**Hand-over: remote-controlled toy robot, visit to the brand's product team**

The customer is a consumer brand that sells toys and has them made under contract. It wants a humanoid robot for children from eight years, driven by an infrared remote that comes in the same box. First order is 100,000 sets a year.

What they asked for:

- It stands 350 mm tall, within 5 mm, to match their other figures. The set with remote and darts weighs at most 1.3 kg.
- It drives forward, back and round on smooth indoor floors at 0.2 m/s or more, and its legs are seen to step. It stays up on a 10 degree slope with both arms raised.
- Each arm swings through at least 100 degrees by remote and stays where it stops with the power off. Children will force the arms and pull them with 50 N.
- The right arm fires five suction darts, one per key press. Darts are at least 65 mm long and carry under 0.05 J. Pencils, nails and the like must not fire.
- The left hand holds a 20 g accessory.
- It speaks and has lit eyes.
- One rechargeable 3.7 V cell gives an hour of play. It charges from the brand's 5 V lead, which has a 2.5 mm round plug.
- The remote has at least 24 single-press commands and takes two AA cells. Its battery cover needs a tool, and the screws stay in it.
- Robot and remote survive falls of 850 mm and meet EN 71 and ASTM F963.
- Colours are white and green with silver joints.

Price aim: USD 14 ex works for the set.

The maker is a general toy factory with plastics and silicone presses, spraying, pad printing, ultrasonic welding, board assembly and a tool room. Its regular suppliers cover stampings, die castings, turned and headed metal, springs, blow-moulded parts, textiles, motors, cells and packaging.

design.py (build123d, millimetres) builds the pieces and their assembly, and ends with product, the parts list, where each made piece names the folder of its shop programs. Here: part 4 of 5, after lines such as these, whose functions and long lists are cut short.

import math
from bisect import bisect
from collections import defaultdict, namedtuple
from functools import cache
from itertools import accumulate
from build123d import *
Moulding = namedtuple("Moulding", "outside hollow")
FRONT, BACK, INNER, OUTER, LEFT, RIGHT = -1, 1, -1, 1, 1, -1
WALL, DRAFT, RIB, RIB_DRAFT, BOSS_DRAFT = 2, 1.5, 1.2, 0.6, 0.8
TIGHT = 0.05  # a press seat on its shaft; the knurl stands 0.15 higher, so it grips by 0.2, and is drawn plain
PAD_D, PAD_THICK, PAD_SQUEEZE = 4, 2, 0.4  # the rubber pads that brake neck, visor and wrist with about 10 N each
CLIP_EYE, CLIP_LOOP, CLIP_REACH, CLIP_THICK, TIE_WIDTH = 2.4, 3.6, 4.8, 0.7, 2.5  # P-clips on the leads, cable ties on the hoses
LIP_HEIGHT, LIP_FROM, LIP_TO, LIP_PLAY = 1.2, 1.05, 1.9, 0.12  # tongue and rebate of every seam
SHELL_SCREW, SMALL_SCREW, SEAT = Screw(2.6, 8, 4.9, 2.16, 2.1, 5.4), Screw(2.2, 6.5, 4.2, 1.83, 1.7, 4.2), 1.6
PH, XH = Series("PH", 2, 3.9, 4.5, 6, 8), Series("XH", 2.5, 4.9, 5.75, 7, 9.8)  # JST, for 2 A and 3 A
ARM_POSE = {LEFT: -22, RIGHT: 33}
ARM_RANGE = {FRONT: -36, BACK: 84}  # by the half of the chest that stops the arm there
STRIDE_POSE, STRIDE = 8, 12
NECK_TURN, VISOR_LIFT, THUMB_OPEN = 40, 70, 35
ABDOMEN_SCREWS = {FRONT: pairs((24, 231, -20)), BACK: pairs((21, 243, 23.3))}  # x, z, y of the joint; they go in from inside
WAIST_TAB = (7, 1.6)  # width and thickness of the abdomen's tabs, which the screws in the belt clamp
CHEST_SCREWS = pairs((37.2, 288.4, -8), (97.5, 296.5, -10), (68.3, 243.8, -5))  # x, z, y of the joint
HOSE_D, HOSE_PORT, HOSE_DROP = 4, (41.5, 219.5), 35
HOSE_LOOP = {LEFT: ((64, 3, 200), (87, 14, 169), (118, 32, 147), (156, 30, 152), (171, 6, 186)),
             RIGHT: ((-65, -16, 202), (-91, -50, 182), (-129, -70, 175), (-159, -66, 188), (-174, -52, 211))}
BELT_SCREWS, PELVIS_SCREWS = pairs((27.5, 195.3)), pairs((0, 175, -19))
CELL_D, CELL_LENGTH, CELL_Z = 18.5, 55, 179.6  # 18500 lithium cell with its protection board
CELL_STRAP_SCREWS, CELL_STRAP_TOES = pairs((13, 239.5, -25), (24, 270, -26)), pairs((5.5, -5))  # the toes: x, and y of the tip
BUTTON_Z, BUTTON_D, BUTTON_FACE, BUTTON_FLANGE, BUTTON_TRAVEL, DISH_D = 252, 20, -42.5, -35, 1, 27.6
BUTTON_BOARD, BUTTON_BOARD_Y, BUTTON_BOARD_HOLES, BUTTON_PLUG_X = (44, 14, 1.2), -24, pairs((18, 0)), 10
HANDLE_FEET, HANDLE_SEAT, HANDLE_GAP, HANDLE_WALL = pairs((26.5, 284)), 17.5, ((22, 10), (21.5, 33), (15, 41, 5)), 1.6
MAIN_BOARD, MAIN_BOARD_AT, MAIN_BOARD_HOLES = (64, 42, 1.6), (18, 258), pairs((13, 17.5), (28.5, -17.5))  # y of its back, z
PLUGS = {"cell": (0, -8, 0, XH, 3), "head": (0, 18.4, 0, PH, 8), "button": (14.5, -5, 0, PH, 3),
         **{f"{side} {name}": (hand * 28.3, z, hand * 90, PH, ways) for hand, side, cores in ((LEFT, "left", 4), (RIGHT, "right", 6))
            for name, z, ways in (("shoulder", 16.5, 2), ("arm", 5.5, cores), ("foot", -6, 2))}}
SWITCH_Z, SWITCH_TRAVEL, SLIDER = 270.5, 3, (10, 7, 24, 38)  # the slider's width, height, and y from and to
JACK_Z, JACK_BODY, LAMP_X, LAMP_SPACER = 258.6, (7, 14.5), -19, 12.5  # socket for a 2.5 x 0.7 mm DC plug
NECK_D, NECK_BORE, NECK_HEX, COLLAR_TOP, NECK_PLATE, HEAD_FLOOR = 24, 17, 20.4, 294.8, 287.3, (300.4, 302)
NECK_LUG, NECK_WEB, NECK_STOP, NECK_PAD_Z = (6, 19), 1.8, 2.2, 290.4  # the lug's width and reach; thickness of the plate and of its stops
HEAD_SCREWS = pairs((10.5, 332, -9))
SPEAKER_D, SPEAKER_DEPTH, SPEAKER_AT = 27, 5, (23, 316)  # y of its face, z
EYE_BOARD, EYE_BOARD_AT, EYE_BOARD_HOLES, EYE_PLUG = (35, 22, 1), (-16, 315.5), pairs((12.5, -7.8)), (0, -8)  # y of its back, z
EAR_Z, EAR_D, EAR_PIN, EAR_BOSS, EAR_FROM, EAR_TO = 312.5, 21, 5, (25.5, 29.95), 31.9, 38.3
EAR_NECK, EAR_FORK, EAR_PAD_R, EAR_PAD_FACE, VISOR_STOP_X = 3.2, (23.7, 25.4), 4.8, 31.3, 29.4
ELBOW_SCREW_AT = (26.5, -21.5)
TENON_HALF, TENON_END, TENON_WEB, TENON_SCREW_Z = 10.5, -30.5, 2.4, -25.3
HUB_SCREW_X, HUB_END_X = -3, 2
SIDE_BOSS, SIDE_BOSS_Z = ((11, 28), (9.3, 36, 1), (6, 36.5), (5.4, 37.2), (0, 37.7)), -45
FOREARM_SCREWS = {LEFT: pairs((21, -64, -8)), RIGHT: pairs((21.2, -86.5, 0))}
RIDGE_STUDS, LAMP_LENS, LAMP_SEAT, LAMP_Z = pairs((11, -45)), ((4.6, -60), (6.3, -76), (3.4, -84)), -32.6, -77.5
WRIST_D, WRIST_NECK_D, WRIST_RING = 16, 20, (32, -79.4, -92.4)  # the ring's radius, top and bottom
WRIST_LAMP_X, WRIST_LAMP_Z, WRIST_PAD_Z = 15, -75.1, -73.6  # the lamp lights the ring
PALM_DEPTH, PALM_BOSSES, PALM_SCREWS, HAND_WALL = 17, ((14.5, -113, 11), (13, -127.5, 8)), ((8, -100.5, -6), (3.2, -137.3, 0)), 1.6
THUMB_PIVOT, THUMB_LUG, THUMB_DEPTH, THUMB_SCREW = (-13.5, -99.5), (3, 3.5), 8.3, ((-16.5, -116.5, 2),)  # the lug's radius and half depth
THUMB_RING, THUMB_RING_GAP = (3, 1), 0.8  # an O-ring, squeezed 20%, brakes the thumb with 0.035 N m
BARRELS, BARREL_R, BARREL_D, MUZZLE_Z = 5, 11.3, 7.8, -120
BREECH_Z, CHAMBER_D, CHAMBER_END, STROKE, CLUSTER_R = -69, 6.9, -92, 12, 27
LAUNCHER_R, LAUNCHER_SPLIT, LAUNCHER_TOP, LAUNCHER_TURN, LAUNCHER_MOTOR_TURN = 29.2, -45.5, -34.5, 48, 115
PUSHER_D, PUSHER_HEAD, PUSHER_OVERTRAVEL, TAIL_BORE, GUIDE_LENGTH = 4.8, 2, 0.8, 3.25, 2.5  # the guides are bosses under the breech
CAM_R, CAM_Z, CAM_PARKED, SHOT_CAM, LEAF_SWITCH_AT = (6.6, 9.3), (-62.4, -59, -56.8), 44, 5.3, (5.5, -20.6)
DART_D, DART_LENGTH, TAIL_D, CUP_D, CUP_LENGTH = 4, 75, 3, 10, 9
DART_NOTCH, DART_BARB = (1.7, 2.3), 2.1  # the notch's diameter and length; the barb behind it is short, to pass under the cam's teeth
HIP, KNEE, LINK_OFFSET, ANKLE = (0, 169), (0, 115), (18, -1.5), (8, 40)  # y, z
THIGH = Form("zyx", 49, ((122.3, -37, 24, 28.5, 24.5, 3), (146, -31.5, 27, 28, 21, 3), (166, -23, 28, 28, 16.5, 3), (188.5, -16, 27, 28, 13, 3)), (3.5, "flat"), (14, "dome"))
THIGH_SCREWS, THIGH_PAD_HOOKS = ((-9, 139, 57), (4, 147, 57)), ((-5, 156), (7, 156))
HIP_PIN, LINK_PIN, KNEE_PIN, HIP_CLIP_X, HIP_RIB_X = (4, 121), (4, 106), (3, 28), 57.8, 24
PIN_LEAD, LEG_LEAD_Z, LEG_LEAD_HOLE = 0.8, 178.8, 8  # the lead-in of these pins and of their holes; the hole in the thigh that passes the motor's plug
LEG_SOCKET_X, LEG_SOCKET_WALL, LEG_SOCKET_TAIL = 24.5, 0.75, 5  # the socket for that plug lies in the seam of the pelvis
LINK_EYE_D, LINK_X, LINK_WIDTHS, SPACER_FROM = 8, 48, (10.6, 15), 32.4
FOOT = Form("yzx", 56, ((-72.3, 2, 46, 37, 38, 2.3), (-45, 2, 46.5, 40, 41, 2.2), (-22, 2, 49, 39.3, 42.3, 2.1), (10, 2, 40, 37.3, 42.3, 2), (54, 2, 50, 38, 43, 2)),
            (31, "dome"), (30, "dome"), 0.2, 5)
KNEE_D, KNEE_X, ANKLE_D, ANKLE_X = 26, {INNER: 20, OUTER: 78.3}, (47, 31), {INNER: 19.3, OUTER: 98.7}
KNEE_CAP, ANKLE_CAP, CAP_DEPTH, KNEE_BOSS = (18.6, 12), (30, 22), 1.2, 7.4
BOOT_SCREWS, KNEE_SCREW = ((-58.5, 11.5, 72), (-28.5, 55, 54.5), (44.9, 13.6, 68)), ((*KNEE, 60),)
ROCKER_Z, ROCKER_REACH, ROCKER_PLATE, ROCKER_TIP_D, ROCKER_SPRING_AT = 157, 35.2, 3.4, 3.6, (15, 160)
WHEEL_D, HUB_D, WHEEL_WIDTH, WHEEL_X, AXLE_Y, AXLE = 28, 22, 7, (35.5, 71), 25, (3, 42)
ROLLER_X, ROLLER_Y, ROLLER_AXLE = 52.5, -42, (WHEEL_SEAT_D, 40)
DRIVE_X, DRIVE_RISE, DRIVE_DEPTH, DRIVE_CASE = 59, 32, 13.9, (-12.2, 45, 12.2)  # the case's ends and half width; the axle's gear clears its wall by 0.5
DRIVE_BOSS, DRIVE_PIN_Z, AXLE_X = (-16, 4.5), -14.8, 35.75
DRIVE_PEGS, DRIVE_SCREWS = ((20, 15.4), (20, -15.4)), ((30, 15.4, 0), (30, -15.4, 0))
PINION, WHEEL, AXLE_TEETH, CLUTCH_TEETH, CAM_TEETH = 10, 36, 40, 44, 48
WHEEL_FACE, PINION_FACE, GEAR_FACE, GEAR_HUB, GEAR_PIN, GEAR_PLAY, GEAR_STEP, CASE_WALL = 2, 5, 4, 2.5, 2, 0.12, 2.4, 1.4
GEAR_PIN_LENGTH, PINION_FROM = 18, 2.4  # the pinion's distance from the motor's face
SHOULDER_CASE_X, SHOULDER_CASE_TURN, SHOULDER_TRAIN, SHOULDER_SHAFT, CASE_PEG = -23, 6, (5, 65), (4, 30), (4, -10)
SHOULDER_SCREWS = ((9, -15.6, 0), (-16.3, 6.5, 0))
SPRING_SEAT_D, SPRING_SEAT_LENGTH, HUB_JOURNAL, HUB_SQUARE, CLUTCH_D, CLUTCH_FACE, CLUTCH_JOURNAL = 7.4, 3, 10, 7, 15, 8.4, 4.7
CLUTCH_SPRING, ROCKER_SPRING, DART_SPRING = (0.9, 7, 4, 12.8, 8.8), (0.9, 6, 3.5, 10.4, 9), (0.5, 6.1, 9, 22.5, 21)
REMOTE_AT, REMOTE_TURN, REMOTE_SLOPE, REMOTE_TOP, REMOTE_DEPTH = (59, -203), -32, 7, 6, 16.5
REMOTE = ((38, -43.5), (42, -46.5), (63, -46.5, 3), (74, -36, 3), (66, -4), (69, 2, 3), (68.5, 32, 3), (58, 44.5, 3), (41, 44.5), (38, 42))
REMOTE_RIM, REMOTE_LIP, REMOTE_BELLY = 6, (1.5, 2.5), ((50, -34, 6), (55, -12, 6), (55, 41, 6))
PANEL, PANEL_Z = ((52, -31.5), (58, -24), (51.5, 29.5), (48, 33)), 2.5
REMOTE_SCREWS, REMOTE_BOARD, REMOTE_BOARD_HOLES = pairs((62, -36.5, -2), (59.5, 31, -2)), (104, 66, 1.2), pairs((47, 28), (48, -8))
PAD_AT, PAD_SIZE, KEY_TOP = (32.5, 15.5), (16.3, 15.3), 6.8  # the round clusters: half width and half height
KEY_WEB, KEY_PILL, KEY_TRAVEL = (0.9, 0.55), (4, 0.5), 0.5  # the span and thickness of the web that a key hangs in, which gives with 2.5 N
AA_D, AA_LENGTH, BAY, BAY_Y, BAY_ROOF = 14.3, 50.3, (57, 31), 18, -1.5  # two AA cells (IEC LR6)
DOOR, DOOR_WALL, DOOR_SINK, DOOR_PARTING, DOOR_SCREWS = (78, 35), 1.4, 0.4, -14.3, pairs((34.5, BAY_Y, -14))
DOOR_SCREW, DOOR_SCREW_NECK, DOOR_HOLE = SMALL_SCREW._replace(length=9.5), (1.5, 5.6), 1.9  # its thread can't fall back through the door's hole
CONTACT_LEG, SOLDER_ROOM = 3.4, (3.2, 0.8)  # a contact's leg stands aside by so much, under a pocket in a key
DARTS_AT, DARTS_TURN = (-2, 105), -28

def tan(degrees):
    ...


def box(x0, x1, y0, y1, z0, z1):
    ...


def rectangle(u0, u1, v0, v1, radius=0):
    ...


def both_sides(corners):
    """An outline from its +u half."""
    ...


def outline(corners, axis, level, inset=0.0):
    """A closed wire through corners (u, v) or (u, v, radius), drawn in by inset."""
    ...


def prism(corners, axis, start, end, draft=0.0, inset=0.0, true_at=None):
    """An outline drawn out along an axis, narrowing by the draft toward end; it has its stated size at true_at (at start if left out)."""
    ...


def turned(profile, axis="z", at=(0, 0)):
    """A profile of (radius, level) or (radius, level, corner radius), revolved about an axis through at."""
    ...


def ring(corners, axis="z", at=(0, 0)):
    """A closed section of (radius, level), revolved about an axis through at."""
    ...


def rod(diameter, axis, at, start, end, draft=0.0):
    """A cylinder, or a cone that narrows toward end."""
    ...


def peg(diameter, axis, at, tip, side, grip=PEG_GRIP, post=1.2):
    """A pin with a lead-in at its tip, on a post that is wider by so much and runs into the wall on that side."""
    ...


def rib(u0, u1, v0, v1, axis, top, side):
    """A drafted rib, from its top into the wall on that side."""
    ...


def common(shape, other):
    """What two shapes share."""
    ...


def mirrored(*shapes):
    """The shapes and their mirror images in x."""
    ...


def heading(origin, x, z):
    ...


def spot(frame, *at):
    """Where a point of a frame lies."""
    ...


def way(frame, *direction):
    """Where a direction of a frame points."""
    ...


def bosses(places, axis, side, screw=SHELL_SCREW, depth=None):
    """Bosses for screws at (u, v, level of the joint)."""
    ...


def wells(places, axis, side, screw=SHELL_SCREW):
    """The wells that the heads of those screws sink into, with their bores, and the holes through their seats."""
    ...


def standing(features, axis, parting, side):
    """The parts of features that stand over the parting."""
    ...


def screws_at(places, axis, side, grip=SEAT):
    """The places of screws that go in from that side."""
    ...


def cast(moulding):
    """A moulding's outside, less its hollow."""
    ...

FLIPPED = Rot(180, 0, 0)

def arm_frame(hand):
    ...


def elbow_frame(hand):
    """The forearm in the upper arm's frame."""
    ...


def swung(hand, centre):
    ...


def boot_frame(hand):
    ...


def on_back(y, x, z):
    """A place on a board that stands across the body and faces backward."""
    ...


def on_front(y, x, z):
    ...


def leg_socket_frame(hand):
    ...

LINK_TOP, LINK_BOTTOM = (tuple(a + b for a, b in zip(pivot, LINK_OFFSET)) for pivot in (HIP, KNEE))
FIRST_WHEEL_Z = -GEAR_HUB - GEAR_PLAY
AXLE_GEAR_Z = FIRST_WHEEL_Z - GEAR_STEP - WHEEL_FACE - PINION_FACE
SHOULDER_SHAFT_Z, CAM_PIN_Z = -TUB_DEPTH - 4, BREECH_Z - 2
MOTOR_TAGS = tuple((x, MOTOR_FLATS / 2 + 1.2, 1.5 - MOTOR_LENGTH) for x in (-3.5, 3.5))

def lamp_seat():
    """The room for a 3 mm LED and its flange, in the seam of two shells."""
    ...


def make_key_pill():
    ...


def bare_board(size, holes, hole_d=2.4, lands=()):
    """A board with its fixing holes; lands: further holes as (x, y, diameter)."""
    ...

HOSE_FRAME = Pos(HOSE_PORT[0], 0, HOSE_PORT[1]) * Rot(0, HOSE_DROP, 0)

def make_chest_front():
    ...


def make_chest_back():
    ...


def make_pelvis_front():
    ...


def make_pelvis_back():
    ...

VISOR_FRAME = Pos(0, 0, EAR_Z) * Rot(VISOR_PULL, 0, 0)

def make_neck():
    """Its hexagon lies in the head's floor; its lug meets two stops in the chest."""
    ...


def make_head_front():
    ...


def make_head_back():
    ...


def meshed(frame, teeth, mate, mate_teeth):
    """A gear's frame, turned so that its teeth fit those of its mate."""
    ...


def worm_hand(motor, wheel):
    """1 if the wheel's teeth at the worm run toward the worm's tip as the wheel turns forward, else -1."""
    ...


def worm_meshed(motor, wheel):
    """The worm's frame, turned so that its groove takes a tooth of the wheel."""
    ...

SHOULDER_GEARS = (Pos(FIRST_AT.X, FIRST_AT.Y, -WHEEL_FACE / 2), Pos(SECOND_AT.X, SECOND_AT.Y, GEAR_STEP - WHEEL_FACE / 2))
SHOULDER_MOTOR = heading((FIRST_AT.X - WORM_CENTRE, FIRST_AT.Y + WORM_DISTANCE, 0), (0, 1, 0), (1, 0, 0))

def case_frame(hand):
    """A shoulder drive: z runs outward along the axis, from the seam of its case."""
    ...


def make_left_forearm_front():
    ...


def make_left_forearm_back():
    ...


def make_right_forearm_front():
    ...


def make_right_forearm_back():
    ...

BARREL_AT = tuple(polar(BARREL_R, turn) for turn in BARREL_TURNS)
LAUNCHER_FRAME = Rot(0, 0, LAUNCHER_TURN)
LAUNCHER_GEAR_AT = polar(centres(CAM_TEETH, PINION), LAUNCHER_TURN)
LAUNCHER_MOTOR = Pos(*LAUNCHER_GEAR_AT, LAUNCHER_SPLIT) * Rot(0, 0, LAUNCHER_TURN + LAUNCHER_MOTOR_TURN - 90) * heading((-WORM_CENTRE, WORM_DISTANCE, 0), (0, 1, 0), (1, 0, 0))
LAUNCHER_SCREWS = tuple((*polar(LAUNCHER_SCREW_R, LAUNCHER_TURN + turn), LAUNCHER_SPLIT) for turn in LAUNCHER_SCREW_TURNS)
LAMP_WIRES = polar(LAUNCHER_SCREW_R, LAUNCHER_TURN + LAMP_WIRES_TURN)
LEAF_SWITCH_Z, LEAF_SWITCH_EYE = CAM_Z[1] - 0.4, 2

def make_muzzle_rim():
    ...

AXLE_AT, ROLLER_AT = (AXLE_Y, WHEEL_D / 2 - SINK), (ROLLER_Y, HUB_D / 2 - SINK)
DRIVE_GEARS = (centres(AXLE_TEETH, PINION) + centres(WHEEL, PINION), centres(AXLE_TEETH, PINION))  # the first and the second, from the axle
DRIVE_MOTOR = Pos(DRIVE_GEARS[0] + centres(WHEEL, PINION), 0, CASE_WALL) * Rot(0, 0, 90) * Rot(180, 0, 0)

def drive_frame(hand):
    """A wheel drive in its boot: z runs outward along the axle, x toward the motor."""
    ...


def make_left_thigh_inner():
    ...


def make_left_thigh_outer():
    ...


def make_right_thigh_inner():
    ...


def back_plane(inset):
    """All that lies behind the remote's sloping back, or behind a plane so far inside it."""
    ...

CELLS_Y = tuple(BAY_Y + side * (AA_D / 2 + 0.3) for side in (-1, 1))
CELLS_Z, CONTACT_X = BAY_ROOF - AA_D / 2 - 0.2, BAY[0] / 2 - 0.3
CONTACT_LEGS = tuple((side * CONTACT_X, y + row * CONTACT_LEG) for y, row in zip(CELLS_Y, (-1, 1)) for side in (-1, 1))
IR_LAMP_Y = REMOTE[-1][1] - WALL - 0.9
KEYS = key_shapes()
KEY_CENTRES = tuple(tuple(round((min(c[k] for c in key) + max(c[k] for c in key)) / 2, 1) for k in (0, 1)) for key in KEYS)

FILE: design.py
@cache
def remote_top():
    shape, ceiling = both_sides(REMOTE), REMOTE_TOP - WALL
    inside = bosses(REMOTE_SCREWS, "z", 1, SMALL_SCREW)
    with BuildPart() as outside:
        add(Solid.make_loft([outline(shape, "z", z, inset) for z, inset in ((0, 0), (ceiling, 0.3), (REMOTE_TOP, 2))], True))
        add([prism(shape, "z", 0, -LIP_HEIGHT, 0, REMOTE_LIP[0]), *standing(inside, "z", 0, 1)])
        add(prism(both_sides(PANEL), "z", ceiling - 0.01, REMOTE_TOP + 1, -35), mode=Mode.SUBTRACT)
    with BuildPart() as hollow:
        add(prism(shape, "z", -LIP_HEIGHT, ceiling, 1.5, REMOTE_LIP[1]))
        add(inside, mode=Mode.SUBTRACT)
        add([on_back(IR_LAMP_Y, 0, 0) * lamp_seat(), box(-3, 3, 36, 48, -2, 0)])
    return Moulding(outside.part, hollow.part)


def make_remote_top():
    return cast(remote_top())


def bay(grown, top):
    return prism(rectangle(-BAY[0] / 2, BAY[0] / 2, BAY_Y - BAY[1] / 2, BAY_Y + BAY[1] / 2, 1), "z", top, -30, -RIB_DRAFT, -grown)


def door_outline(grown):
    return rectangle(-DOOR[0] / 2 - grown, DOOR[0] / 2 + grown, BAY_Y - DOOR[1] / 2 - grown, BAY_Y + DOOR[1] / 2 + grown, 3)


@cache
def remote_bottom():
    shape, tip, thread, pilot = both_sides(REMOTE), DOOR_SCREW.length - SEAT, DOOR_SCREW_NECK[1] - SEAT, DOOR_SCREW.pilot / 2
    inside, bores, holes = wells(REMOTE_SCREWS, "z", -1, SMALL_SCREW)
    inside += [bay(CASE_WALL, 0), common(prism(door_outline(1.5), "z", 0, -30), back_plane(DOOR_SINK + DOOR_WALL + 1.6)),
               *(rod(10.2, "z", at, level + 1.6, -30, -1) for *at, level in DOOR_SCREWS)]
    inside += [peg(1.85, "z", at, REMOTE_BOARD[2], -1, REMOTE_BOARD[2], 2) for at in REMOTE_BOARD_HOLES]
    inside += [rod(DOOR_SCREW.boss + 0.4, "z", at, level + tip + 1.8, -30, -1) for *at, level in DOOR_SCREWS]
    inside += [rib(-44, 44, -20.4, -20.4 + RIB, "z", 0, -1), *mirrored(rib(44, 44 + RIB, 8, 23, "z", 0, -1)),
               rib(-RIB / 2, RIB / 2, IR_LAMP_Y - 1.5, REMOTE[-1][1] - WALL + 0.1, "z", 0, -1)]
    bores += [bay(0, BAY_ROOF), common(prism(door_outline(0.15), "z", 0, -30), back_plane(DOOR_SINK + DOOR_WALL))]
    bores += [turned([(pilot, level + tip + 0.7), (pilot, level + thread), (1.2, level + thread - 0.4), (1.25, level), (3.7, level), (4.2, -30)], "z", at) for *at, level in DOOR_SCREWS]
    holes += [rod(1 - TIGHT, "z", at, 0.5, BAY_ROOF - 0.1) for at in CONTACT_LEGS] + [on_back(IR_LAMP_Y, 0, 0) * lamp_seat()]
    with BuildPart() as outside:
        add(Solid.make_loft([outline(shape, "z", z, inset) for z, inset in ((0, 0), (WALL - REMOTE_RIM, 0.1), (-REMOTE_RIM, 1.4))], True))
        add(prism(both_sides(REMOTE_BELLY), "z", -3, -25, 3))
        add(back_plane(0), mode=Mode.SUBTRACT)
        add(standing(inside, "z", 0, -1))
        add(bores, mode=Mode.SUBTRACT)
    with BuildPart() as hollow:
        add([prism(shape, "z", 0, WALL - REMOTE_RIM, 3, WALL), prism(both_sides(REMOTE_BELLY), "z", -3, -25, 3, WALL)])
        add([back_plane(WALL), *inside], mode=Mode.SUBTRACT)
        add([*holes, prism(shape, "z", 0, -LIP_HEIGHT - 0.2, 1.5, REMOTE_LIP[0] - LIP_PLAY).cut(prism(shape, "z", 0, -2, 0, WALL + 0.4))])
    return Moulding(outside.part, hollow.part)


def make_remote_bottom():
    return cast(remote_bottom())


@cache
def battery_door():
    """Its ribs keep the cells up. Its screws cut their way through it once, and then stay in it."""
    inside = [rod(7.2, "z", at, level, -30, -1) for *at, level in DOOR_SCREWS]
    inside += [prism(rectangle(x - RIB / 2, x + RIB / 2, BAY_Y - 3, BAY_Y + 13), "z", CELLS_Z - AA_D / 2 - 0.2, -21, -RIB_DRAFT) for x in (-16, 16)]
    with BuildPart() as outside:
        add(prism(door_outline(0), "z", DOOR_PARTING, -24))
        add(back_plane(DOOR_SINK), mode=Mode.SUBTRACT)
        add(standing(inside, "z", DOOR_PARTING, -1))
        add([rod(SMALL_SCREW.head + 0.5, "z", at, level - SEAT, -30, -1) for *at, level in DOOR_SCREWS], mode=Mode.SUBTRACT)
    with BuildPart() as hollow:
        add(box(-50, 50, -10, 50, -30, DOOR_PARTING).cut(back_plane(DOOR_SINK + DOOR_WALL - 0.02)))
        add(inside, mode=Mode.SUBTRACT)
        add([rod(DOOR_HOLE, "z", at, level + 1, level - SEAT - 0.2) for *at, level in DOOR_SCREWS])
    return Moulding(outside.part, hollow.part)


def make_battery_door():
    return cast(battery_door())


def make_key_panel():
    with BuildPart() as piece:
        add(prism(both_sides(PANEL), "z", PANEL_Z, REMOTE_TOP - WALL, 0, -1.5))
        add([prism(key, "z", PANEL_Z, REMOTE_TOP, 0, -0.2) for key in KEYS], mode=Mode.SUBTRACT)
    return piece.part


PILL_PLACES = tuple(Pos(*at, REMOTE_BOARD[2] + KEY_TRAVEL) for at in KEY_CENTRES)


def key_mat():
    """A silicone mat in which each key hangs by a thin web."""
    (width, height, board), ceiling = REMOTE_BOARD, PANEL_Z + 0.05 - KEY_WEB[1]
    with BuildPart() as piece:
        add(prism(rectangle(-width / 2, width / 2, 1 - height / 2, height / 2 - 0.5, 2), "z", board, PANEL_Z + 0.05))
        add([prism(key, "z", PANEL_Z, KEY_TOP, 3) for key in KEYS])
        add([prism(key, "z", board, ceiling, 0, -KEY_WEB[0]) for key in KEYS], mode=Mode.SUBTRACT)
        add([rod(SOLDER_ROOM[0], "z", at, ceiling, ceiling + SOLDER_ROOM[1], 45) for at in CONTACT_LEGS], mode=Mode.SUBTRACT)
    return piece.part


def make_keypad():
    """The mat is moulded onto the carbon pills, each of which bridges two pads."""
    with BuildPart() as piece:
        add(key_mat())
        add([place * make_key_pill() for place in PILL_PLACES], mode=Mode.SUBTRACT)
    return piece.part


def make_remote_board():
    return bare_board(REMOTE_BOARD, REMOTE_BOARD_HOLES, 2, [(*at, 1.2) for at in CONTACT_LEGS])


def contact(point_of_it, leg):
    """A battery contact with its solder leg at that x: z runs along the cell."""
    with BuildPart() as piece:
        add([box(-4, 4, -4, -CELLS_Z + BAY_ROOF - 0.05, -0.25, 0.25), rod(1, "y", (leg, 0), -CELLS_Z + BAY_ROOF - 0.04, -CELLS_Z + REMOTE_BOARD[2]), point_of_it])
        add(box(leg - 0.3, leg + 0.3, 0, -CELLS_Z, -0.25, 0.25))
    return piece.part


def make_plus_contact():
    return contact(rod(4, "z", (0, 0), 0, 0.85, 40), CONTACT_LEG)


def make_minus_contact():
    length = 2 * CONTACT_X - AA_LENGTH - 0.85 + 0.2
    return contact(ring([(3.1, 0), (3.6, 0), (2, length), (1.5, length)]), -CONTACT_LEG)


# ================================================================ where each copy goes, what holds it, and when it is put in
places, bodies = defaultdict(list), defaultdict(list, torso=[])
joins, joints, stops, loops, couples, followers, springs, bends, drives, wheels, cables, order = ([] for _ in range(12))
X, Y, Z = (1, 0, 0), (0, 1, 0), (0, 0, 1)
HERE, HANDS = Location(), {LEFT: "left", RIGHT: "right"}


def put_all(kind, link, where):
    """Places copies of a piece on a link, and gives their names."""
    names = [f"{kind}-{len(places[kind]) + k}" for k in range(1, len(where) + 1)]
    places[kind] += where
    bodies[link] += names
    return names


def put(kind, link, where=HERE):
    return put_all(kind, link, [where])[0]


def join(how, host, *copies):
    joins.extend([copy, host, how] for copy in copies)


def step(copies, frame=None, direction=Z, travel=60, sign=1):
    """One step of the order: the copies come along a direction of a frame."""
    names = {"put": [copies] if isinstance(copies, str) else list(copies)}
    return names if frame is None else names | {"from": way(frame, *(sign * part for part in direction)), "travel": travel}


def group(name, *steps):
    """What is built aside first."""
    order.append({"group": name, "steps": list(steps)})
    return f"@{name}"


def hinge(name, on, frame, direction=Z, **more):
    joints.append({"name": name, "type": "hinge", "on": on, "moves": name, "at": spot(frame, 0, 0, 0), "axis": way(frame, *direction), **more})


def slide(name, on, frame, direction, span, ends, **more):
    joints.append({"name": name, "type": "slide", "on": on, "moves": name, "at": spot(frame, 0, 0, 0), "axis": way(frame, *direction), "range": list(span), **more})
    stops.extend({"joint": name, "at": at, "between": list(pair)} for at, pair in zip(span, ends))


def couple(follows, drive, ratio, follower, driver):
    couples.append({"follows": follows, "drive": drive, "ratio": ratio, "between": [follower, driver]})


def fit_motor(name, link, frame, turned_to, gear_kind, gear_place=HERE):
    """A motor with the worm or pinion that is pressed on its knurled shaft."""
    case, shaft, gear = put("Motor", link, frame), put("Motor shaft", name, turned_to), put(gear_kind, name, turned_to * gear_place)
    join("press", shaft, gear)
    hinge(name, link, frame)
    return case, shaft, gear


def fit_shoulder(hand):
    """The drive, with the upper arm screwed to its hub."""
    name, frame, arm = f"{HANDS[hand]} shoulder", case_frame(hand), arm_frame(hand)
    first, second, rotor = (f"{name} {part}" for part in ("first gear", "second gear", "motor"))
    output = arm * heading((hand * (SHOULDER_CASE_X + CLUTCH_FACE), 0, 0), (0, 0, -hand), (hand, 0, 0))
    second_at = meshed(frame * SHOULDER_GEARS[1], PINION, output, CLUTCH_TEETH)
    first_at = meshed(frame * SHOULDER_GEARS[0], PINION, second_at, WHEEL)
    motor_at = frame * SHOULDER_MOTOR * Rot(0, 0, 180)
    case, lid = put("Shoulder case", "torso", frame), put("Shoulder lid", "torso", frame)
    screws = put_all("Small screw", "torso", [frame * place for place in screws_at(SHOULDER_SCREWS, "z", 1)])
    pins = put_all("Gear pin", "torso", [frame * Pos(gear.position.X, gear.position.Y, -7.4) for gear in SHOULDER_GEARS])
    gears = put("Compound gear", first, first_at), put("Compound gear", second, second_at)
    motor, shaft, worm = fit_motor(rotor, "torso", motor_at, worm_meshed(motor_at, first_at), "Worm")
    seat = -GEAR_FACE - CLUTCH_SPRING[4]
    hub, clutch, spring = put("Shoulder hub", name, output), put("Clutch gear", name, output), put("Clutch spring", name, output * Pos(0, 0, seat))
    axle = put("Shoulder shaft", name, output * Pos(0, 0, SHOULDER_SHAFT_Z - CLUTCH_FACE))
    front, back = (put(f"{HANDS[hand].capitalize()} upper arm {half}", name, arm) for half in ("front", "back"))
    screw = put("Hub screw", name, arm * screws_at([(hand * HUB_SCREW_X, 0, HUB_SQUARE / 2)], "y", BACK)[0])
    lower_screw = put("Shell screw", name, arm * screws_at([(hand * ELBOW_SCREW_AT[0], ELBOW_SCREW_AT[1], 0)], "y", BACK)[0])
    join("press", case, *pins)
    join("press", axle, hub)
    hinge(name, "torso", arm, (-1, 0, 0), range=[end - ARM_POSE[hand] for end in ARM_RANGE.values()])
    stops.extend({"joint": name, "at": ARM_RANGE[side] - ARM_POSE[hand], "between": [half, shell]} for side, half,
                 shell in ((FRONT, front, "Chest front-1"), (BACK, back, "Chest back-1")))
    hinge(second, "torso", second_at)
    hinge(first, "torso", first_at)
    couple(second, name, hand * CLUTCH_TEETH / PINION, gears[1], clutch)
    couple(first, second, -WHEEL / PINION, gears[0], gears[1])
    couple(rotor, first, -WHEEL * worm_hand(motor_at, first_at), worm, gears[0])
    drives.append({"joint": name, "by": [motor, shaft], "rated": 0.16, "peak": 0.28, "speed": 95})  # 570 : 1; the clutch slips at the peak, and so at each stop
    driver = group(rotor, step([motor, shaft]), step(worm, motor_at, travel=15))
    clutch_set = group(f"{name} clutch", step(axle), *(step(copy, frame, travel=35) for copy in (spring, clutch, hub)))
    return group(name, step(case), step(pins, frame), *(step(copy, frame) for copy in (gears[0], driver, gears[1], clutch_set, lid, screws)),
                 step(front, arm, Y, sign=-1), step(back, arm, Y), step([screw, lower_screw], arm, Y))


HEAD_CLIP = on_back(EYE_BOARD_AT[0], EYE_BOARD_HOLES[0][0], EYE_BOARD_AT[1] + EYE_BOARD_HOLES[0][1])


def fit_head():
    """The steps that close the head round the neck."""
    neck, front, back, lens = (put(kind, "neck") for kind in ("Neck", "Head front", "Head back", "Face lens"))
    board_at = on_front(EYE_BOARD_AT[0], 0, EYE_BOARD_AT[1])
    board, speaker = put("Eye board", "neck", board_at), put("Speaker", "neck", on_back(SPEAKER_AT[0], 0, SPEAKER_AT[1]))
    board_screws = put_all("Small screw", "neck", [HEAD_CLIP * Pos(0, 0, CLIP_THICK), on_back(EYE_BOARD_AT[0], EYE_BOARD_HOLES[1][0], EYE_BOARD_AT[1] + EYE_BOARD_HOLES[1][1])])
    clip = put("Wire clip", "neck", HEAD_CLIP)
    screws = put_all("Shell screw", "neck", screws_at(HEAD_SCREWS, "y", BACK))
    ears = put_all("Ear", "neck", [heading((hand * EAR_FROM, 0, EAR_Z), Y, (hand, 0, 0)) for hand in HANDS])
    shield = put("Visor", "visor", VISOR_FRAME)
    pads = put_all("Friction pad", "neck", [heading((hand * (EAR_PAD_FACE + PAD_THICK - PAD_SQUEEZE), 0, EAR_Z + EAR_PAD_R), Y, (hand, 0, 0)) for hand in HANDS])
    for ear, pad in zip(ears, pads):
        join("glue", ear, pad)
    join("glue", front, lens)
    join("glue", back, speaker)
    hinge("neck", "torso", Pos(0, 0, COLLAR_TOP), range=[-NECK_TURN, NECK_TURN], holds_by=["Friction pad-1", neck])
    hinge("visor", "neck", VISOR_FRAME, (-1, 0, 0), range=[0, VISOR_LIFT], holds_by=[pads[0], shield])
    stops.extend({"joint": "neck", "at": at, "between": [neck, "Chest front-1"]} for at in (-NECK_TURN, NECK_TURN))
    stops.extend({"joint": "visor", "at": at, "between": [shield, half]} for at, half in ((0, front), (VISOR_LIFT, back)))
    skull = group("skull", step(back), step(speaker, HERE, Y, sign=-1))
    pivots = [step(group(f"{side} ear", step(ear), step(pad, HERE, X, 15, -hand)), HERE, X, 12, hand) for (hand, side), ear, pad in zip(HANDS.items(), ears, pads)]
    face = group("face", step(front), step(lens, HERE, Y, sign=-1), *(step(copy, HERE, Y) for copy in (board, clip, board_screws)), step(shield, VISOR_FRAME), *pivots)
    return [step(neck, HERE, Y), step(face, HERE, Y, sign=-1), step(skull, HERE, Y), step(screws, HERE, Y)]


def rocker_turn(stride):
    return math.degrees(math.asin((HIP[1] - ROCKER_Z) * tan(stride) / ROCKER_REACH))


ROCKER_TURN = rocker_turn(STRIDE_POSE)


def rocker_spring(hand):
    return (*ROCKER_SPRING[:4], round(ROCKER_SPRING[4] + (hand * ROCKER_SPRING_AT[0] - ROCKER_SPRING[1] / 2) * tan(ROCKER_TURN), 1) - 0.05)


def hose_port(hand):
    return Rot(0, 0, 90 - 90 * hand) * HOSE_FRAME


def fit_torso():
    """The steps that fill the torso's front with the drives, the neck, the boards and the cell, and those that plug in the leads and close it."""
    chest_front, chest_back, abdomen_front, abdomen_back, pelvis_front, pelvis_back, trim_, handle_ = (put(kind, "torso") for kind in (
        "Chest front", "Chest back", "Abdomen front", "Abdomen back", "Pelvis front", "Pelvis back", "Chest trim", "Handle"))
    chest_screws, pelvis_screws = (put_all("Shell screw", "torso", screws_at(at, "y", BACK)) for at in (CHEST_SCREWS, PELVIS_SCREWS))
    belt_screws = put_all("Belt screw", "torso", screws_at([(*at, WAIST_TAB[1]) for at in BELT_SCREWS], "y", BACK))
    waist_screws = {side: put_all("Shell screw", "torso", screws_at(at, "y", -side)) for side, at in ABDOMEN_SCREWS.items()}
    handle_screws = put_all("Shell screw", "torso", screws_at([(*at, HANDLE_SEAT) for at in HANDLE_FEET], "y", FRONT))
    pad = put("Friction pad", "torso", on_back(NECK_D / 2 + PAD_THICK - PAD_SQUEEZE, 0, NECK_PAD_Z))
    cell = put("Lithium cell", "torso", Pos(0, 0, CELL_Z))
    strap = put("Cell strap", "torso")
    strap_screws = put_all("Small screw", "torso", screws_at(CELL_STRAP_SCREWS, "y", BACK))
    ties = put_all("Hose tie", "torso", [hose_port(hand) * heading((-6.6, 0, 0), Z, X) * Rot(0, 0, hand * 90) for hand in HANDS])
    join("glue", chest_front, trim_)
    join("glue", chest_back, pad)

    switch_at = on_front(BUTTON_BOARD_Y, 0, BUTTON_Z)
    button_board, tact = put("Button board", "torso", switch_at * Pos(0, 0, -BUTTON_BOARD[2])), put("Tact switch", "torso", switch_at)
    button, plunger = put("Power button", "power button", on_front(BUTTON_FLANGE, 0, BUTTON_Z)), put("Tact switch plunger", "tact switch", switch_at)
    button_screws = put_all("Small screw", "torso", [on_back(BUTTON_BOARD_Y + BUTTON_BOARD[2], x, BUTTON_Z + z) for x, z in BUTTON_BOARD_HOLES])
    join("solder", button_board, tact)
    slide("power button", "torso", switch_at, (0, 0, -1), (0, BUTTON_TRAVEL), [(button, trim_)])
    slide("tact switch", "torso", switch_at, (0, 0, -1), (0, BUTTON_TRAVEL), ())  # its dome lifts the plunger, and with it the button
    stops.append({"joint": "tact switch", "at": BUTTON_TRAVEL, "between": [plunger, tact]})
    followers.append({"joint": "tact switch", "between": [plunger, button], "toward": -1})

    y, z = MAIN_BOARD_AT
    board = put("Main board", "torso", on_front(y, 0, z))
    board_screws = put_all("Small screw", "torso", [on_back(y, u, z + v) for u, v in MAIN_BOARD_HOLES])
    switch, jack = put("Slide switch", "torso", on_back(y, 0, SWITCH_Z)), put("Charge socket", "torso", on_back(y, 0, JACK_Z))
    lamp, spacer = put("Red lamp", "torso", on_back(y + LAMP_SPACER, LAMP_X, JACK_Z)), put("Lamp spacer", "torso", on_back(y, LAMP_X, JACK_Z))
    lever = put("Slide switch lever", "main switch", on_back(y, SWITCH_TRAVEL / 2, SWITCH_Z))
    slider = put("Switch slider", "main switch", on_back(SLIDER[2], SWITCH_TRAVEL / 2, SWITCH_Z))
    sockets, plugs = ([put(f"{series.name}{ways} {part}", "torso", on_back(y, u, z + v) * Rot(0, 0, turn)) for u, v, turn, series, ways in PLUGS.values()]
                      for part in ("socket", "plug"))
    leg_sockets = put_all("Leg socket", "torso", [leg_socket_frame(hand) for hand in HANDS])
    for socket, lead in zip(sockets, plugs):
        join("press", socket, lead)
    join("solder", board, switch, jack, spacer, *sockets)
    join("press", spacer, lamp)  # its leads are pushed into the stand-off's spring sockets
    slide("main switch", "torso", on_back(y, 0, SWITCH_Z), X, (0, SWITCH_TRAVEL), [(lever, switch)] * 2, holds_by=[lever, switch])

    rocker = put("Rocker", "rocker", Rot(0, 0, ROCKER_TURN))
    hinge("rocker", "torso", Pos(0, 0, ROCKER_Z), range=[rocker_turn(end) - ROCKER_TURN for end in (-STRIDE, STRIDE)])
    centring = []
    for hand, side in HANDS.items():
        x, seat = hand * ROCKER_SPRING_AT[0], -ROCKER_PLATE / 2 - ROCKER_SPRING[4]
        centring += [put(f"{side.capitalize()} rocker spring", "torso", on_back(seat, x, ROCKER_SPRING_AT[1]))]
        springs.append({"copy": centring[-1], "from": ["torso", (x, seat, ROCKER_SPRING_AT[1])], "to": ["rocker", (x, seat + rocker_spring(hand)[4], ROCKER_SPRING_AT[1])]})
    hip_pin, link_pin = (put(kind, "torso", heading((-size[1] / 2, *at), Y, X)) for kind, size, at in (("Hip pin", HIP_PIN, HIP), ("Link pin", LINK_PIN, LINK_TOP)))
    join("press", pelvis_back, link_pin)

    behind, ahead = (lambda copies: step(copies, HERE, Y, 90)), (lambda copies: step(copies, HERE, Y, 90, -1))
    keyboard = group("button board", step(button_board), ahead([tact, plunger]))
    electronics = group("main board", step(board), behind(sockets), behind([switch, lever]), behind([jack, spacer]), behind(lamp))
    back = group("back", step(chest_back), behind(handle_), *map(ahead, (handle_screws, pad, abdomen_back, waist_screws[BACK])))
    seat = group("seat", step(pelvis_back), step(link_pin, HERE, X, 110))
    shoulders, head_steps = [fit_shoulder(hand) for hand in HANDS], fit_head()
    filling = [step(chest_front), ahead(trim_), *map(behind, (abdomen_front, waist_screws[FRONT], button, keyboard, button_screws, *shoulders)), *head_steps,
               ahead(pelvis_front), *map(behind, (cell, strap, strap_screws, centring, rocker, hip_pin, leg_sockets, electronics, board_screws))]
    return filling, [*map(behind, (ties, plugs, slider, back, chest_screws, seat, pelvis_screws + belt_screws))]


def drive_clip(hand):
    """It lies under the upper screw of a wheel drive, with its loop away from the motor."""
    frame = boot_frame(hand) * drive_frame(hand)
    x, y, _ = max(DRIVE_SCREWS, key=lambda at: spot(frame, *at)[2])
    return frame * Pos(x, y, CASE_WALL) * Rot(0, 0, 0 if y > 0 else 180)


def fit_wheel_drive(hand, link):
    name, frame = f"{HANDS[hand]} wheels", boot_frame(hand) * drive_frame(hand)
    first, second, rotor = (f"{HANDS[hand]} wheel {part}" for part in ("first gear", "second gear", "motor"))
    second_z = FIRST_WHEEL_Z - GEAR_STEP
    output = frame * Pos(0, 0, AXLE_GEAR_Z)
    second_at = meshed(frame * Pos(DRIVE_GEARS[1], 0, second_z) * FLIPPED, PINION, output, AXLE_TEETH)
    first_at = meshed(frame * Pos(DRIVE_GEARS[0], 0, FIRST_WHEEL_Z) * FLIPPED, PINION, second_at, WHEEL)
    motor_at = frame * DRIVE_MOTOR
    case, lid = put("Drive case", link, frame), put("Drive lid", link, frame)
    clip = put("Wire clip", link, drive_clip(hand))
    lower = min((frame * place for place in screws_at(DRIVE_SCREWS, "z", 1, CASE_WALL)), key=lambda place: place.position.Z)
    screws = put_all("Small screw", link, [lower, drive_clip(hand) * Pos(0, 0, CLIP_THICK)])
    pins = put_all("Gear pin", link, [frame * Pos(x, 0, DRIVE_PIN_Z) for x in DRIVE_GEARS])
    gears = put("Compound gear", first, first_at), put("Compound gear", second, second_at)
    motor, shaft, pinion = fit_motor(rotor, link, motor_at, meshed(motor_at, PINION, first_at, WHEEL), "Motor pinion", Pos(0, 0, PINION_FROM))
    axle, axle_gear = put("Axle", name, frame * Pos(0, 0, AXLE_X - DRIVE_X)), put("Axle gear", name, output)
    seats = [frame * Pos(0, 0, x + WHEEL_WIDTH / 2 - DRIVE_X) for x in WHEEL_X]
    hubs, tyres = put_all("Wheel", name, seats), put_all("Tyre", name, seats)
    join("press", case, *pins)
    join("press", lid, motor)
    join("press", axle, axle_gear, *hubs)
    for hub, tyre in zip(hubs, tyres):
        join("press", hub, tyre)
    hinge(name, link, frame, (0, 0, hand))
    hinge(second, link, second_at)
    hinge(first, link, first_at)
    couple(second, name, hand * AXLE_TEETH / PINION, gears[1], axle_gear)
    couple(first, second, -WHEEL / PINION, gears[0], gears[1])
    couple(rotor, first, -WHEEL / PINION, pinion, gears[0])
    # 51.8 : 1 and 0.25 m/s; the controller ramps it up in 0.3 s, or the robot would rock onto its heels
    drives.append({"joint": name, "by": [motor, shaft], "rated": 0.035, "peak": 0.1, "speed": 1040})
    wheels.append([name, *tyres])
    driver = group(rotor, step(lid), step([motor, shaft], frame), step(pinion, frame, sign=-1))
    shaft_set = group(f"{HANDS[hand]} axle", step(axle), step(axle_gear, frame, travel=20, sign=-1))
    return group(name, step(case), *(step(copy, frame) for copy in (pins, shaft_set, gears[1], gears[0], driver, clip, screws, hubs[1], tyres[1])),
                 step(hubs[0], frame, sign=-1), step(tyres[0], frame, sign=-1))

def fit_leg(hand):
    """The steps that hang a leg on the pelvis."""
    side, outward = HANDS[hand], (hand, 0, 0)
    hip, knee, link, roller = (f"{side} {part}" for part in ("hip", "knee", "link", "roller"))
    thigh_at, boot_at = swung(hand, HIP), boot_frame(hand)
    across = lambda x, at: heading((hand * x, *at), Y, outward)
    screws = lambda at: [across(x - SEAT, place) * FLIPPED for *place, x in at]
    thigh_inner, thigh_outer, pad = (put(f"{side.capitalize()} thigh {part}", hip, thigh_at) for part in ("inner", "outer", "pad"))
    boot_inner, boot_outer = (put(f"{side.capitalize()} boot {part}", knee, boot_at) for part in ("inner", "outer"))
    thigh_screws = put_all("Shell screw", hip, [thigh_at * place for place in screws(THIGH_SCREWS)])
    boot_screws = put_all("Shell screw", knee, [boot_at * place for place in screws(BOOT_SCREWS + KNEE_SCREW)])
    caps = [put(kind, knee, boot_at * across(x[OUTER] - CAP_DEPTH / 2, at)) for kind, x, at in (("Knee cap", KNEE_X, KNEE), ("Ankle cap", ANKLE_X, ANKLE))]
    knee_pin = put("Knee pin", knee, boot_at * across(LINK_X - KNEE_PIN[1] / 2, LINK_BOTTOM))
    down = Vector(0, *LINK_BOTTOM) - Vector(0, *LINK_TOP)
    bar = put("Leg link", link, swung(hand, LINK_TOP) * heading((hand * LINK_X, *LINK_TOP), (0, -down.Z, down.Y), X))
    spacer, clip = put("Link spacer", "torso", across(SPACER_FROM, LINK_TOP)), put("E-clip", "torso", thigh_at * across(HIP_CLIP_X + 0.02, HIP))
    wheel = put("Wheel", roller, boot_at * across(ROLLER_X + WHEEL_WIDTH / 2, ROLLER_AT))
    axle = put("Roller axle", roller, boot_at * across(FOOT.parting - ROLLER_AXLE[1] / 2, ROLLER_AT))
    drive, lead = fit_wheel_drive(hand, knee), put("PH2 plug", "torso", leg_socket_frame(hand))
    join("press", f"Leg socket-{list(HANDS).index(hand) + 1}", lead)
    join("snap", thigh_outer, pad)
    join("glue", boot_outer, *caps)
    join("snap", "Hip pin-1", clip)
    join("press", axle, wheel)
    span = sorted(end - hand * STRIDE_POSE for end in (-STRIDE, STRIDE))
    hinge(hip, "torso", across(THIGH.parting, HIP), (0, 0, hand), range=span, holds_by="load")  # the wheels' push swings it, and their gearing holds it
    hinge(knee, hip, boot_at * across(THIGH.parting, KNEE), (0, 0, hand), range=[-span[1], -span[0]])
    hinge(link, "torso", across(LINK_X, LINK_TOP), (0, 0, hand), range=span)
    hinge(roller, knee, boot_at * across(FOOT.parting, ROLLER_AT), (0, 0, hand))
    loops.append({"between": [link, knee], "at": spot(boot_at, hand * LINK_X, *LINK_BOTTOM), "axis": X})
    stops.extend({"joint": hip, "at": at, "between": [thigh_inner, spacer]} for at in span)
    track = thigh_at * Rot(0, hand * math.degrees(math.atan2(HIP[1] - ROCKER_Z, ROCKER_REACH)), 0)  # of the rocker's ball in the thigh's slot
    loops.append({"between": [hip, "rocker"], "type": "slot", "at": spot(Rot(0, 0, ROCKER_TURN), hand * ROCKER_REACH, 0, ROCKER_Z), "axis": way(track, *X),
                  "along": way(track, *Z)})
    wheels.append([roller, wheel])
    outside, inside = (lambda copies: step(copies, HERE, outward, 90)), (lambda copies: step(copies, HERE, outward, 70, -1))
    idler = group(roller, step(axle), outside(wheel))
    leg = group(f"{side} leg", step(boot_inner), *map(outside, (knee_pin, drive, idler, thigh_inner, bar, thigh_outer)), inside(thigh_screws),
                outside(boot_outer), inside(boot_screws), outside(caps))
    return [outside([spacer, lead]), outside(leg), {"put": [clip], "path": [way(thigh_at, 0, 6.5, 0), (hand * 30, 0, 0)]}, outside(pad)]


def fit_claw(frame, pad):
    front, back, ring_ = (put(kind, "wrist", frame) for kind in ("Palm front", "Palm back", "Wrist ring"))
    thumb_front, thumb_back = (put(kind, "thumb", frame) for kind in ("Thumb front", "Thumb back"))
    screws, thumb_screw = (put_all("Small screw", link, [frame * place for place in screws_at(at, "y", BACK)]) for link, at in (("wrist", PALM_SCREWS), ("thumb", THUMB_SCREW)))
    o_ring = put("Thumb ring", "thumb", frame * on_back(THUMB_LUG[1] + THUMB_RING_GAP / 2, *THUMB_PIVOT))
    hinge("wrist", "left shoulder", frame * Pos(0, 0, WRIST_RING[1]), holds_by=[pad, back])
    hinge("thumb", "wrist", frame * Pos(THUMB_PIVOT[0], 0, THUMB_PIVOT[1]), Y, range=[0, THUMB_OPEN], holds_by=[o_ring, back])
    stops.extend({"joint": "thumb", "at": at, "between": [thumb_front, front]} for at in (0, THUMB_OPEN))
    return group("claw", step(front), step(back, frame, Y), step(screws, frame, Y), step(thumb_front, frame, Y, sign=-1),
                 *(step(copy, frame, Y) for copy in (o_ring, thumb_back, thumb_screw)), step(ring_, frame))


def fit_launcher(frame):
    link, cam_at = "right shoulder", frame * LAUNCHER_FRAME
    case, lid, cluster, muzzle, rim, catch = (put(kind, link, frame) for kind in ("Launcher case", "Launcher lid", "Barrel cluster", "Muzzle collar", "Muzzle rim", "Catch ring"))
    lid_screws = put_all("Small screw", link, [frame * place for place in screws_at(LAUNCHER_SCREWS, "z", 1)])
    cluster_screws = put_all("Small screw", link, [frame * place for place in screws_at([(x, y, BREECH_Z) for x, y, _ in LAUNCHER_SCREWS], "z", -1, 2)])
    pin = put("Cam pin", link, frame * Pos(0, 0, CAM_PIN_Z))
    switch, leaf = put("Leaf switch", link, cam_at), put("Leaf switch blade", link, cam_at)
    switch_screw = put("Small screw", link, cam_at * Pos(*LEAF_SWITCH_AT, LEAF_SWITCH_Z + LEAF_SWITCH_EYE))
    cam = put("Cam wheel", "launcher", cam_at)
    gear_at = meshed(frame * Pos(*LAUNCHER_GEAR_AT, LAUNCHER_SPLIT + WHEEL_FACE / 2) * FLIPPED, PINION, cam_at, CAM_TEETH)
    gear, gear_pin = put("Launcher gear", "launcher gear", gear_at), put("Launcher gear pin", "launcher gear", frame * Pos(*LAUNCHER_GEAR_AT, BREECH_Z + GEAR_PLAY))
    motor_at = frame * LAUNCHER_MOTOR
    motor, shaft, worm = fit_motor("launcher motor", link, motor_at, worm_meshed(motor_at, gear_at), "Worm")
    pushers, coils = [], []
    for k, at in enumerate(BARREL_AT, 1):
        seat = frame * Pos(*at, CHAMBER_END)
        pushers += [put("Pusher", f"pusher {k}", seat)]
        coils += [put("Dart spring", link, seat * Pos(0, 0, PUSHER_HEAD))]
        slide(f"pusher {k}", link, seat, Z, (0, STROKE), ((pushers[-1], cluster), (pushers[-1], case)))  # a dart pushes it in, and when caught holds it 0.8 short of the end
        springs.append({"copy": coils[-1], "from": [f"pusher {k}", spot(seat, 0, 0, PUSHER_HEAD)], "to": [link, spot(frame, *at, BREECH_Z)]})
    bends.extend([[catch, cam], [leaf, cam]])
    join("press", case, pin)
    join("press", gear_pin, gear)
    join("glue", muzzle, rim)
    hinge("launcher", link, cam_at * Pos(0, 0, CAM_Z[0]))
    hinge("launcher gear", link, gear_at)
    couple("launcher gear", "launcher", CAM_TEETH / PINION, gear, cam)
    couple("launcher motor", "launcher gear", -WHEEL * worm_hand(motor_at, gear_at), worm, gear)
    drives.append({"joint": "launcher", "by": [motor, shaft], "rated": 0.05, "peak": 0.15, "speed": 310})  # 173 : 1
    driver = group("launcher motor", step([motor, shaft]), step(worm, motor_at, travel=15))
    spindle = group("launcher gear", step(gear_pin), step(gear, frame))
    barrels = group("barrels", step(cluster), step(pushers, frame), step(coils, frame))
    nose = group("muzzle", step(muzzle), step(rim, frame, sign=-1))
    return group("launcher", step(case), *(step(copy, frame) for copy in (catch, cam, pin, [switch, leaf], switch_screw, spindle, driver, lid, lid_screws)),
                 *(step(copy, frame, sign=-1) for copy in (barrels, cluster_screws, nose)))


def fit_forearm(hand):
    """The steps that close a forearm on the elbow."""
    link, frame = f"{HANDS[hand]} shoulder", arm_frame(hand) * elbow_frame(hand)
    front, back = (put(f"{HANDS[hand].capitalize()} forearm {half}", link, frame) for half in ("front", "back"))
    screws = put_all("Shell screw", link, [frame * place for place in screws_at(FOREARM_SCREWS[hand], "y", BACK)])
    lamp = put("Green lamp", link, frame * LAMP_FRAMES[hand])
    tie = put("Hose tie", link, frame * heading((hand * 32.3, 0, SIDE_BOSS_Z), Y, (hand, 0, 0)))
    elbow_screw = put("Elbow screw", link, frame * screws_at([(0, TENON_SCREW_Z, TENON_WEB)], "y", BACK, SEAT * (hand == RIGHT))[0])
    join("glue", front, lamp)
    if hand == LEFT:
        pad = put("Friction pad", link, frame * on_back(WRIST_NECK_D / 2 + PAD_THICK - PAD_SQUEEZE, 0, WRIST_PAD_Z))
        join("glue", back, pad)
        shell, inside, back = front, [elbow_screw, fit_claw(frame, pad), lamp, tie], group("left forearm", step(back), step(pad, frame, Y, sign=-1))
    else:
        lens = put("Lamp lens", link, frame)
        join("glue", front, lens)
        shell, inside = group("right forearm", step(front), step(lamp, frame, Y), step(lens, frame, Y, sign=-1)), [fit_launcher(frame), tie]
        screws += [elbow_screw]
    return [step(shell, frame, Y, 50, -1), step(inside, frame, Y, 62), step(back, frame, Y, 45), step(screws, frame, Y, 45)]


LAMP_FRAMES = {LEFT: Pos(WRIST_LAMP_X, 0, WRIST_LAMP_Z) * FLIPPED, RIGHT: on_front(LAMP_SEAT + 5.3, 0, LAMP_Z)}
REMOTE_FRAME = Pos(*REMOTE_AT, 0) * Rot(0, 0, REMOTE_TURN) * Rot(REMOTE_SLOPE, 0, 0) * Pos(0, 0, REMOTE_DEPTH)


def fit_remote():
    frame, along = REMOTE_FRAME, lambda x, y, way_: REMOTE_FRAME * heading((x, y, CELLS_Z), (0, way_, 0), (way_, 0, 0))
    bottom, top, panel, keypad, board, door = (put(kind, "torso", frame) for kind in ("Remote bottom", "Remote top", "Key panel", "Keypad", "Remote board", "Battery door"))
    screws = put_all("Small screw", "torso", [frame * place for place in screws_at(REMOTE_SCREWS, "z", -1)])
    door_screws = put_all("Door screw", "torso", [frame * place for place in screws_at(DOOR_SCREWS, "z", -1)])
    pills = put_all("Key pill", "torso", [frame * place for place in PILL_PLACES])
    rows = list(zip(CELLS_Y, (1, -1)))
    cells = put_all("AA cell", "torso", [along(side * (CONTACT_X - 0.85 - AA_LENGTH), y, side) for y, side in rows])
    contacts = put_all("Plus contact", "torso", [along(side * CONTACT_X, y, -side) for y, side in rows])
    contacts += put_all("Minus contact", "torso", [along(-side * CONTACT_X, y, side) for y, side in rows])
    lamp = put("Infrared lamp", "torso", frame * on_back(IR_LAMP_Y, 0, 0))
    join("solder", board, *contacts)
    join("glue", top, panel)
    join("overmould", keypad, *pills)
    keys = group("keys", step(keypad), step(pills, frame, travel=5, sign=-1))  # the second step is the moulding of the mat
    cover = group("remote cover", step(top), step(panel, frame, sign=-1))
    return group("remote", step(bottom), step(contacts, frame, travel=30, sign=-1), *(step(copy, frame) for copy in (board, lamp, keys, cover)),
                 *(step(copy, frame, travel=30, sign=-1) for copy in (screws, cells, door, door_screws)))


def fit_dart(k):
    lean = math.degrees(math.atan((CUP_D - TAIL_D) / 2 / (DART_LENGTH - DART_BARB - 0.4)))
    frame = Pos(*DARTS_AT, 0) * Rot(0, 0, DARTS_TURN) * Pos(-12 * k, 0, 0) * Rot(lean - 90, 0, 0) * Pos(0, -TAIL_D / 2, 0.3 - DART_BARB)
    shaft, cup = put("Dart shaft", "torso", frame), put("Dart cup", "torso", frame * Pos(0, 0, DART_LENGTH - CUP_LENGTH))
    join("overmould", shaft, cup)
    return group(f"dart {k + 1}", step(shaft), step(cup, frame))  # the second step is the moulding of the cup


def cable(diameter, finish, *route):
    """A cable through (link, point) or (link, point, direction)."""
    spots = [Vector(at) for _, at, *_ in route]
    ahead = [(b - a).normalized() for a, b in zip(spots, spots[1:])]
    cables.append({"d": diameter, "finish": finish, "through": [[link, tuple(at), tuple(Vector(given[0] if given else a + b).normalized())]
                                                                for (link, at, *given), a, b in zip(route, ahead[:1] + ahead, ahead + ahead[-1:])]})


def pair(route, link, ends, approach):
    """A red and a black lead, side by side along a route and then to two terminals."""
    for finish, apart, end in zip(("red plastic", "black plastic"), (-0.5, 0.5), ends):
        cable(0.9, finish, *((on, (x + apart, y + apart, z), *rest) for on, (x, y, z), *rest in route), (link, end, approach))


def plug(name):
    x, z, _, series, _ = PLUGS[name]
    return "torso", (x, MAIN_BOARD_AT[0] + series.mated, MAIN_BOARD_AT[1] + z), Y


def tags(motor):
    return [spot(motor, *tag) for tag in MOTOR_TAGS]


def legs(lamp):
    return [spot(lamp, x, 0, -3.8) for x in (-1.27, 1.27)]


def clamped(link, clip, sign):
    """The way of leads through the loop of a clip."""
    return [(link, spot(clip, sign * x, CLIP_REACH, CLIP_LOOP / 2 + CLIP_THICK + 0.05), way(clip, sign, 0, 0)) for x in (-3, 3)]


def lay_cables():
    on = lambda link, frame, *points: [(link, spot(frame, *at)) for at in points]
    top = CELL_Z + CELL_LENGTH
    for x, diameter, finish in ((-XH.pitch, 1.3, "red plastic"), (0, 1.3, "black plastic"), (XH.pitch, 0.9, "white plastic")):
        cable(diameter, finish, ("torso", spot(Pos(x, 0, 0), *plug("cell")[1]), Y), *on("torso", Pos(x, 0, 0), (0, 29.8, 248), (0, 27, 243), (0, 23, 237), (0, 16, 234.5), (0, 4, 235.6)),
              ("torso", (x, -2, top), (0, -1, -1)))
    pair([plug("button"), *on("torso", HERE, (14.5, 29, 258), (14, 26, 272), (12, 21, 280), (12, 14, 281), (12, 4, 280), (11, -10, 264))], "torso",
         [(BUTTON_PLUG_X + x, BUTTON_BOARD_Y + BUTTON_BOARD[2], BUTTON_Z) for x in (-1.25, 1.25)], (0, -1, 0))
    held = clamped("neck", HEAD_CLIP, 1)
    cable(2.6, "grey plastic", plug("head"), *on("torso", HERE, (0, 30, 279.5), (0, 25, 282.5), (0, 16, 281.3), (-1, 6, 281.3), (-2, 0, 287)), ("neck", (-2, 0, 299), Z),
          *on("neck", HERE, (3, 3, 312), (14, 1, 316), (20, -7, 314)),
          *held, ("neck", (EYE_PLUG[0], EYE_BOARD_AT[0], EYE_BOARD_AT[1] + EYE_PLUG[1]), (-1, -1, -1)))
    pair([held[1], *on("neck", HERE, (-2, -8, 316), (-4, 6, 316))], "neck", [(x, SPEAKER_AT[0] - SPEAKER_DEPTH, SPEAKER_AT[1] - 3) for x in (2, 5)], Y)
    for hand, side in HANDS.items():
        arm, hip, knee, forearm_at = f"{side} shoulder", f"{side} hip", f"{side} knee", arm_frame(hand) * elbow_frame(hand)
        mirror = lambda *points: [(hand * x, y, z) for x, y, z in points]
        motor = case_frame(hand) * SHOULDER_MOTOR * Rot(0, 0, 180)
        pair([plug(arm), *on("torso", HERE, *mirror((31, 28.5, 274.5), (36, 22, 275), (46, -4 * hand, 279), (55, -12 * hand, 289)))], "torso", tags(motor), way(motor, 0, -1, 0))
        motor = boot_frame(hand) * drive_frame(hand) * DRIVE_MOTOR
        socket = leg_socket_frame(hand)
        pair([plug(f"{side} foot"), *on("torso", HERE, *mirror((30.5, 27.5, 253.5), (35, 22, 251), (35.5, 10, 243), (23, 2, 226), (17, 0, 212), (17, 0, 199), (15.8, 0, 182)))], "torso",
             [spot(socket, x, 0, -LEG_SOCKET_TAIL) for x in (-PH.pitch / 2, PH.pitch / 2)], way(socket, *Z))
        pair([("torso", spot(socket, 0, 0, PH.mated), way(socket, *Z)),
              *on(hip, swung(hand, HIP), *mirror((38, 0, LEG_LEAD_Z), (45, -8, 174), (48, -17, 160), (49, -20, 138), (49, -16, 116), (49, -16, 103))),
              *on(knee, boot_frame(hand), *mirror((54, -14, 86), (62, -4, 58))), *clamped(knee, drive_clip(hand), int(math.copysign(1, way(drive_clip(hand), *X)[1]))),
              *on(knee, boot_frame(hand), *mirror((72, 16, 46), (80, 4, 50), (83, -12, 46)))], knee, tags(motor), way(motor, 0, -1, 0))
        port = hose_port(hand)
        inward = way(forearm_at, -hand, 0, 0)
        cable(HOSE_D, "black rubber", plug(f"{side} arm"), *on("torso", HERE, *mirror((31.5, 27.6, 263), (36.5, 22, 261), (40, 8, 251), (37, -1, 240), (31, 0, 231))),
              *(("torso", spot(port, x, 0, 0), way(port, *X)) for x in (-7.5, 4)),
              *((link, at) for link, at in zip(("torso", "torso", arm, arm, arm), HOSE_LOOP[hand])),
              *((arm, spot(forearm_at, hand * x, 0, SIDE_BOSS_Z), inward) for x in (40, 31)))
        entry = [(arm, spot(forearm_at, hand * 31, 0, SIDE_BOSS_Z), inward)]
        lamp = forearm_at * LAMP_FRAMES[hand]
        if hand == LEFT:
            pair(entry + on(arm, forearm_at, (18, 0, -54)), arm, legs(lamp), way(lamp, *Z))
        else:
            entry += on(arm, forearm_at, (-25.5, 0, SIDE_BOSS_Z))
            motor, switch = forearm_at * LAUNCHER_MOTOR, forearm_at * LAUNCHER_FRAME
            pair(entry + on(arm, forearm_at, (-22, -5, -39)), arm, tags(motor), way(motor, -1, 0, 0))
            under = on(arm, forearm_at, (-22, 2, -53), (-17, 2, -56))
            pair(entry + under + on(arm, forearm_at, (-8, -9, -55.5), (6, -11, -55)), arm,
                 [spot(switch, x, LEAF_SWITCH_AT[1] + 4, CAM_Z[2] - 0.1) for x in (5.4, 6.3)], way(switch, 0, 0, -1))
            pair(entry + under + on(arm, forearm_at, (-5, -15, -57), (*LAMP_WIRES, -64), (*LAMP_WIRES, -72)), arm, legs(lamp), way(lamp, *Z))
    lamp = REMOTE_FRAME * on_back(IR_LAMP_Y, 0, 0)
    for x, end, finish in zip((1.3, -1.3), legs(lamp), ("red plastic", "black plastic")):
        cable(0.6, finish, ("torso", spot(REMOTE_FRAME, x, REMOTE_BOARD[1] / 2 - 0.1, 0.8)), ("torso", end))


def fit_all():
    lay_cables()
    filling, closing = fit_torso()
    legs_on, forearms_on = [each for hand in HANDS for each in fit_leg(hand)], {hand: fit_forearm(hand) for hand in HANDS}
    # Both hoses are laid in the open waist, the left one with its lamp already on it; the legs plug in from outside, and the left forearm closes last
    steps = filling + forearms_on[RIGHT] + closing + legs_on + forearms_on[LEFT]
    steps += [step(copy, HERE, travel=20) for copy in (fit_remote(), *map(fit_dart, range(BARRELS)))]
    order.extend(steps)


def copies(kind, piece):
    return [place * piece for place in places[kind]]


if __name__ == "__main__":
    fit_all()
    assembly = Compound(children=[
        *copies("Chest front", make_chest_front()),  # Chest front
        *copies("Chest back", make_chest_back()),  # Chest back
        *copies("Pelvis front", make_pelvis_front()),  # Pelvis front
        *copies("Pelvis back", make_pelvis_back()),  # Pelvis back
        *copies("Neck", make_neck()),  # Neck
        *copies("Head front", make_head_front()),  # Head front
        *copies("Head back", make_head_back()),  # Head back
        *copies("Left forearm front", make_left_forearm_front()),  # Left forearm front
        *copies("Left forearm back", make_left_forearm_back()),  # Left forearm back
        *copies("Right forearm front", make_right_forearm_front()),  # Right forearm front
        *copies("Right forearm back", make_right_forearm_back()),  # Right forearm back
        *copies("Muzzle rim", make_muzzle_rim()),  # Muzzle rim
        *copies("Left thigh inner", make_left_thigh_inner()),  # Left thigh inner
        *copies("Left thigh outer", make_left_thigh_outer()),  # Left thigh outer
        *copies("Right thigh inner", make_right_thigh_inner()),  # Right thigh inner
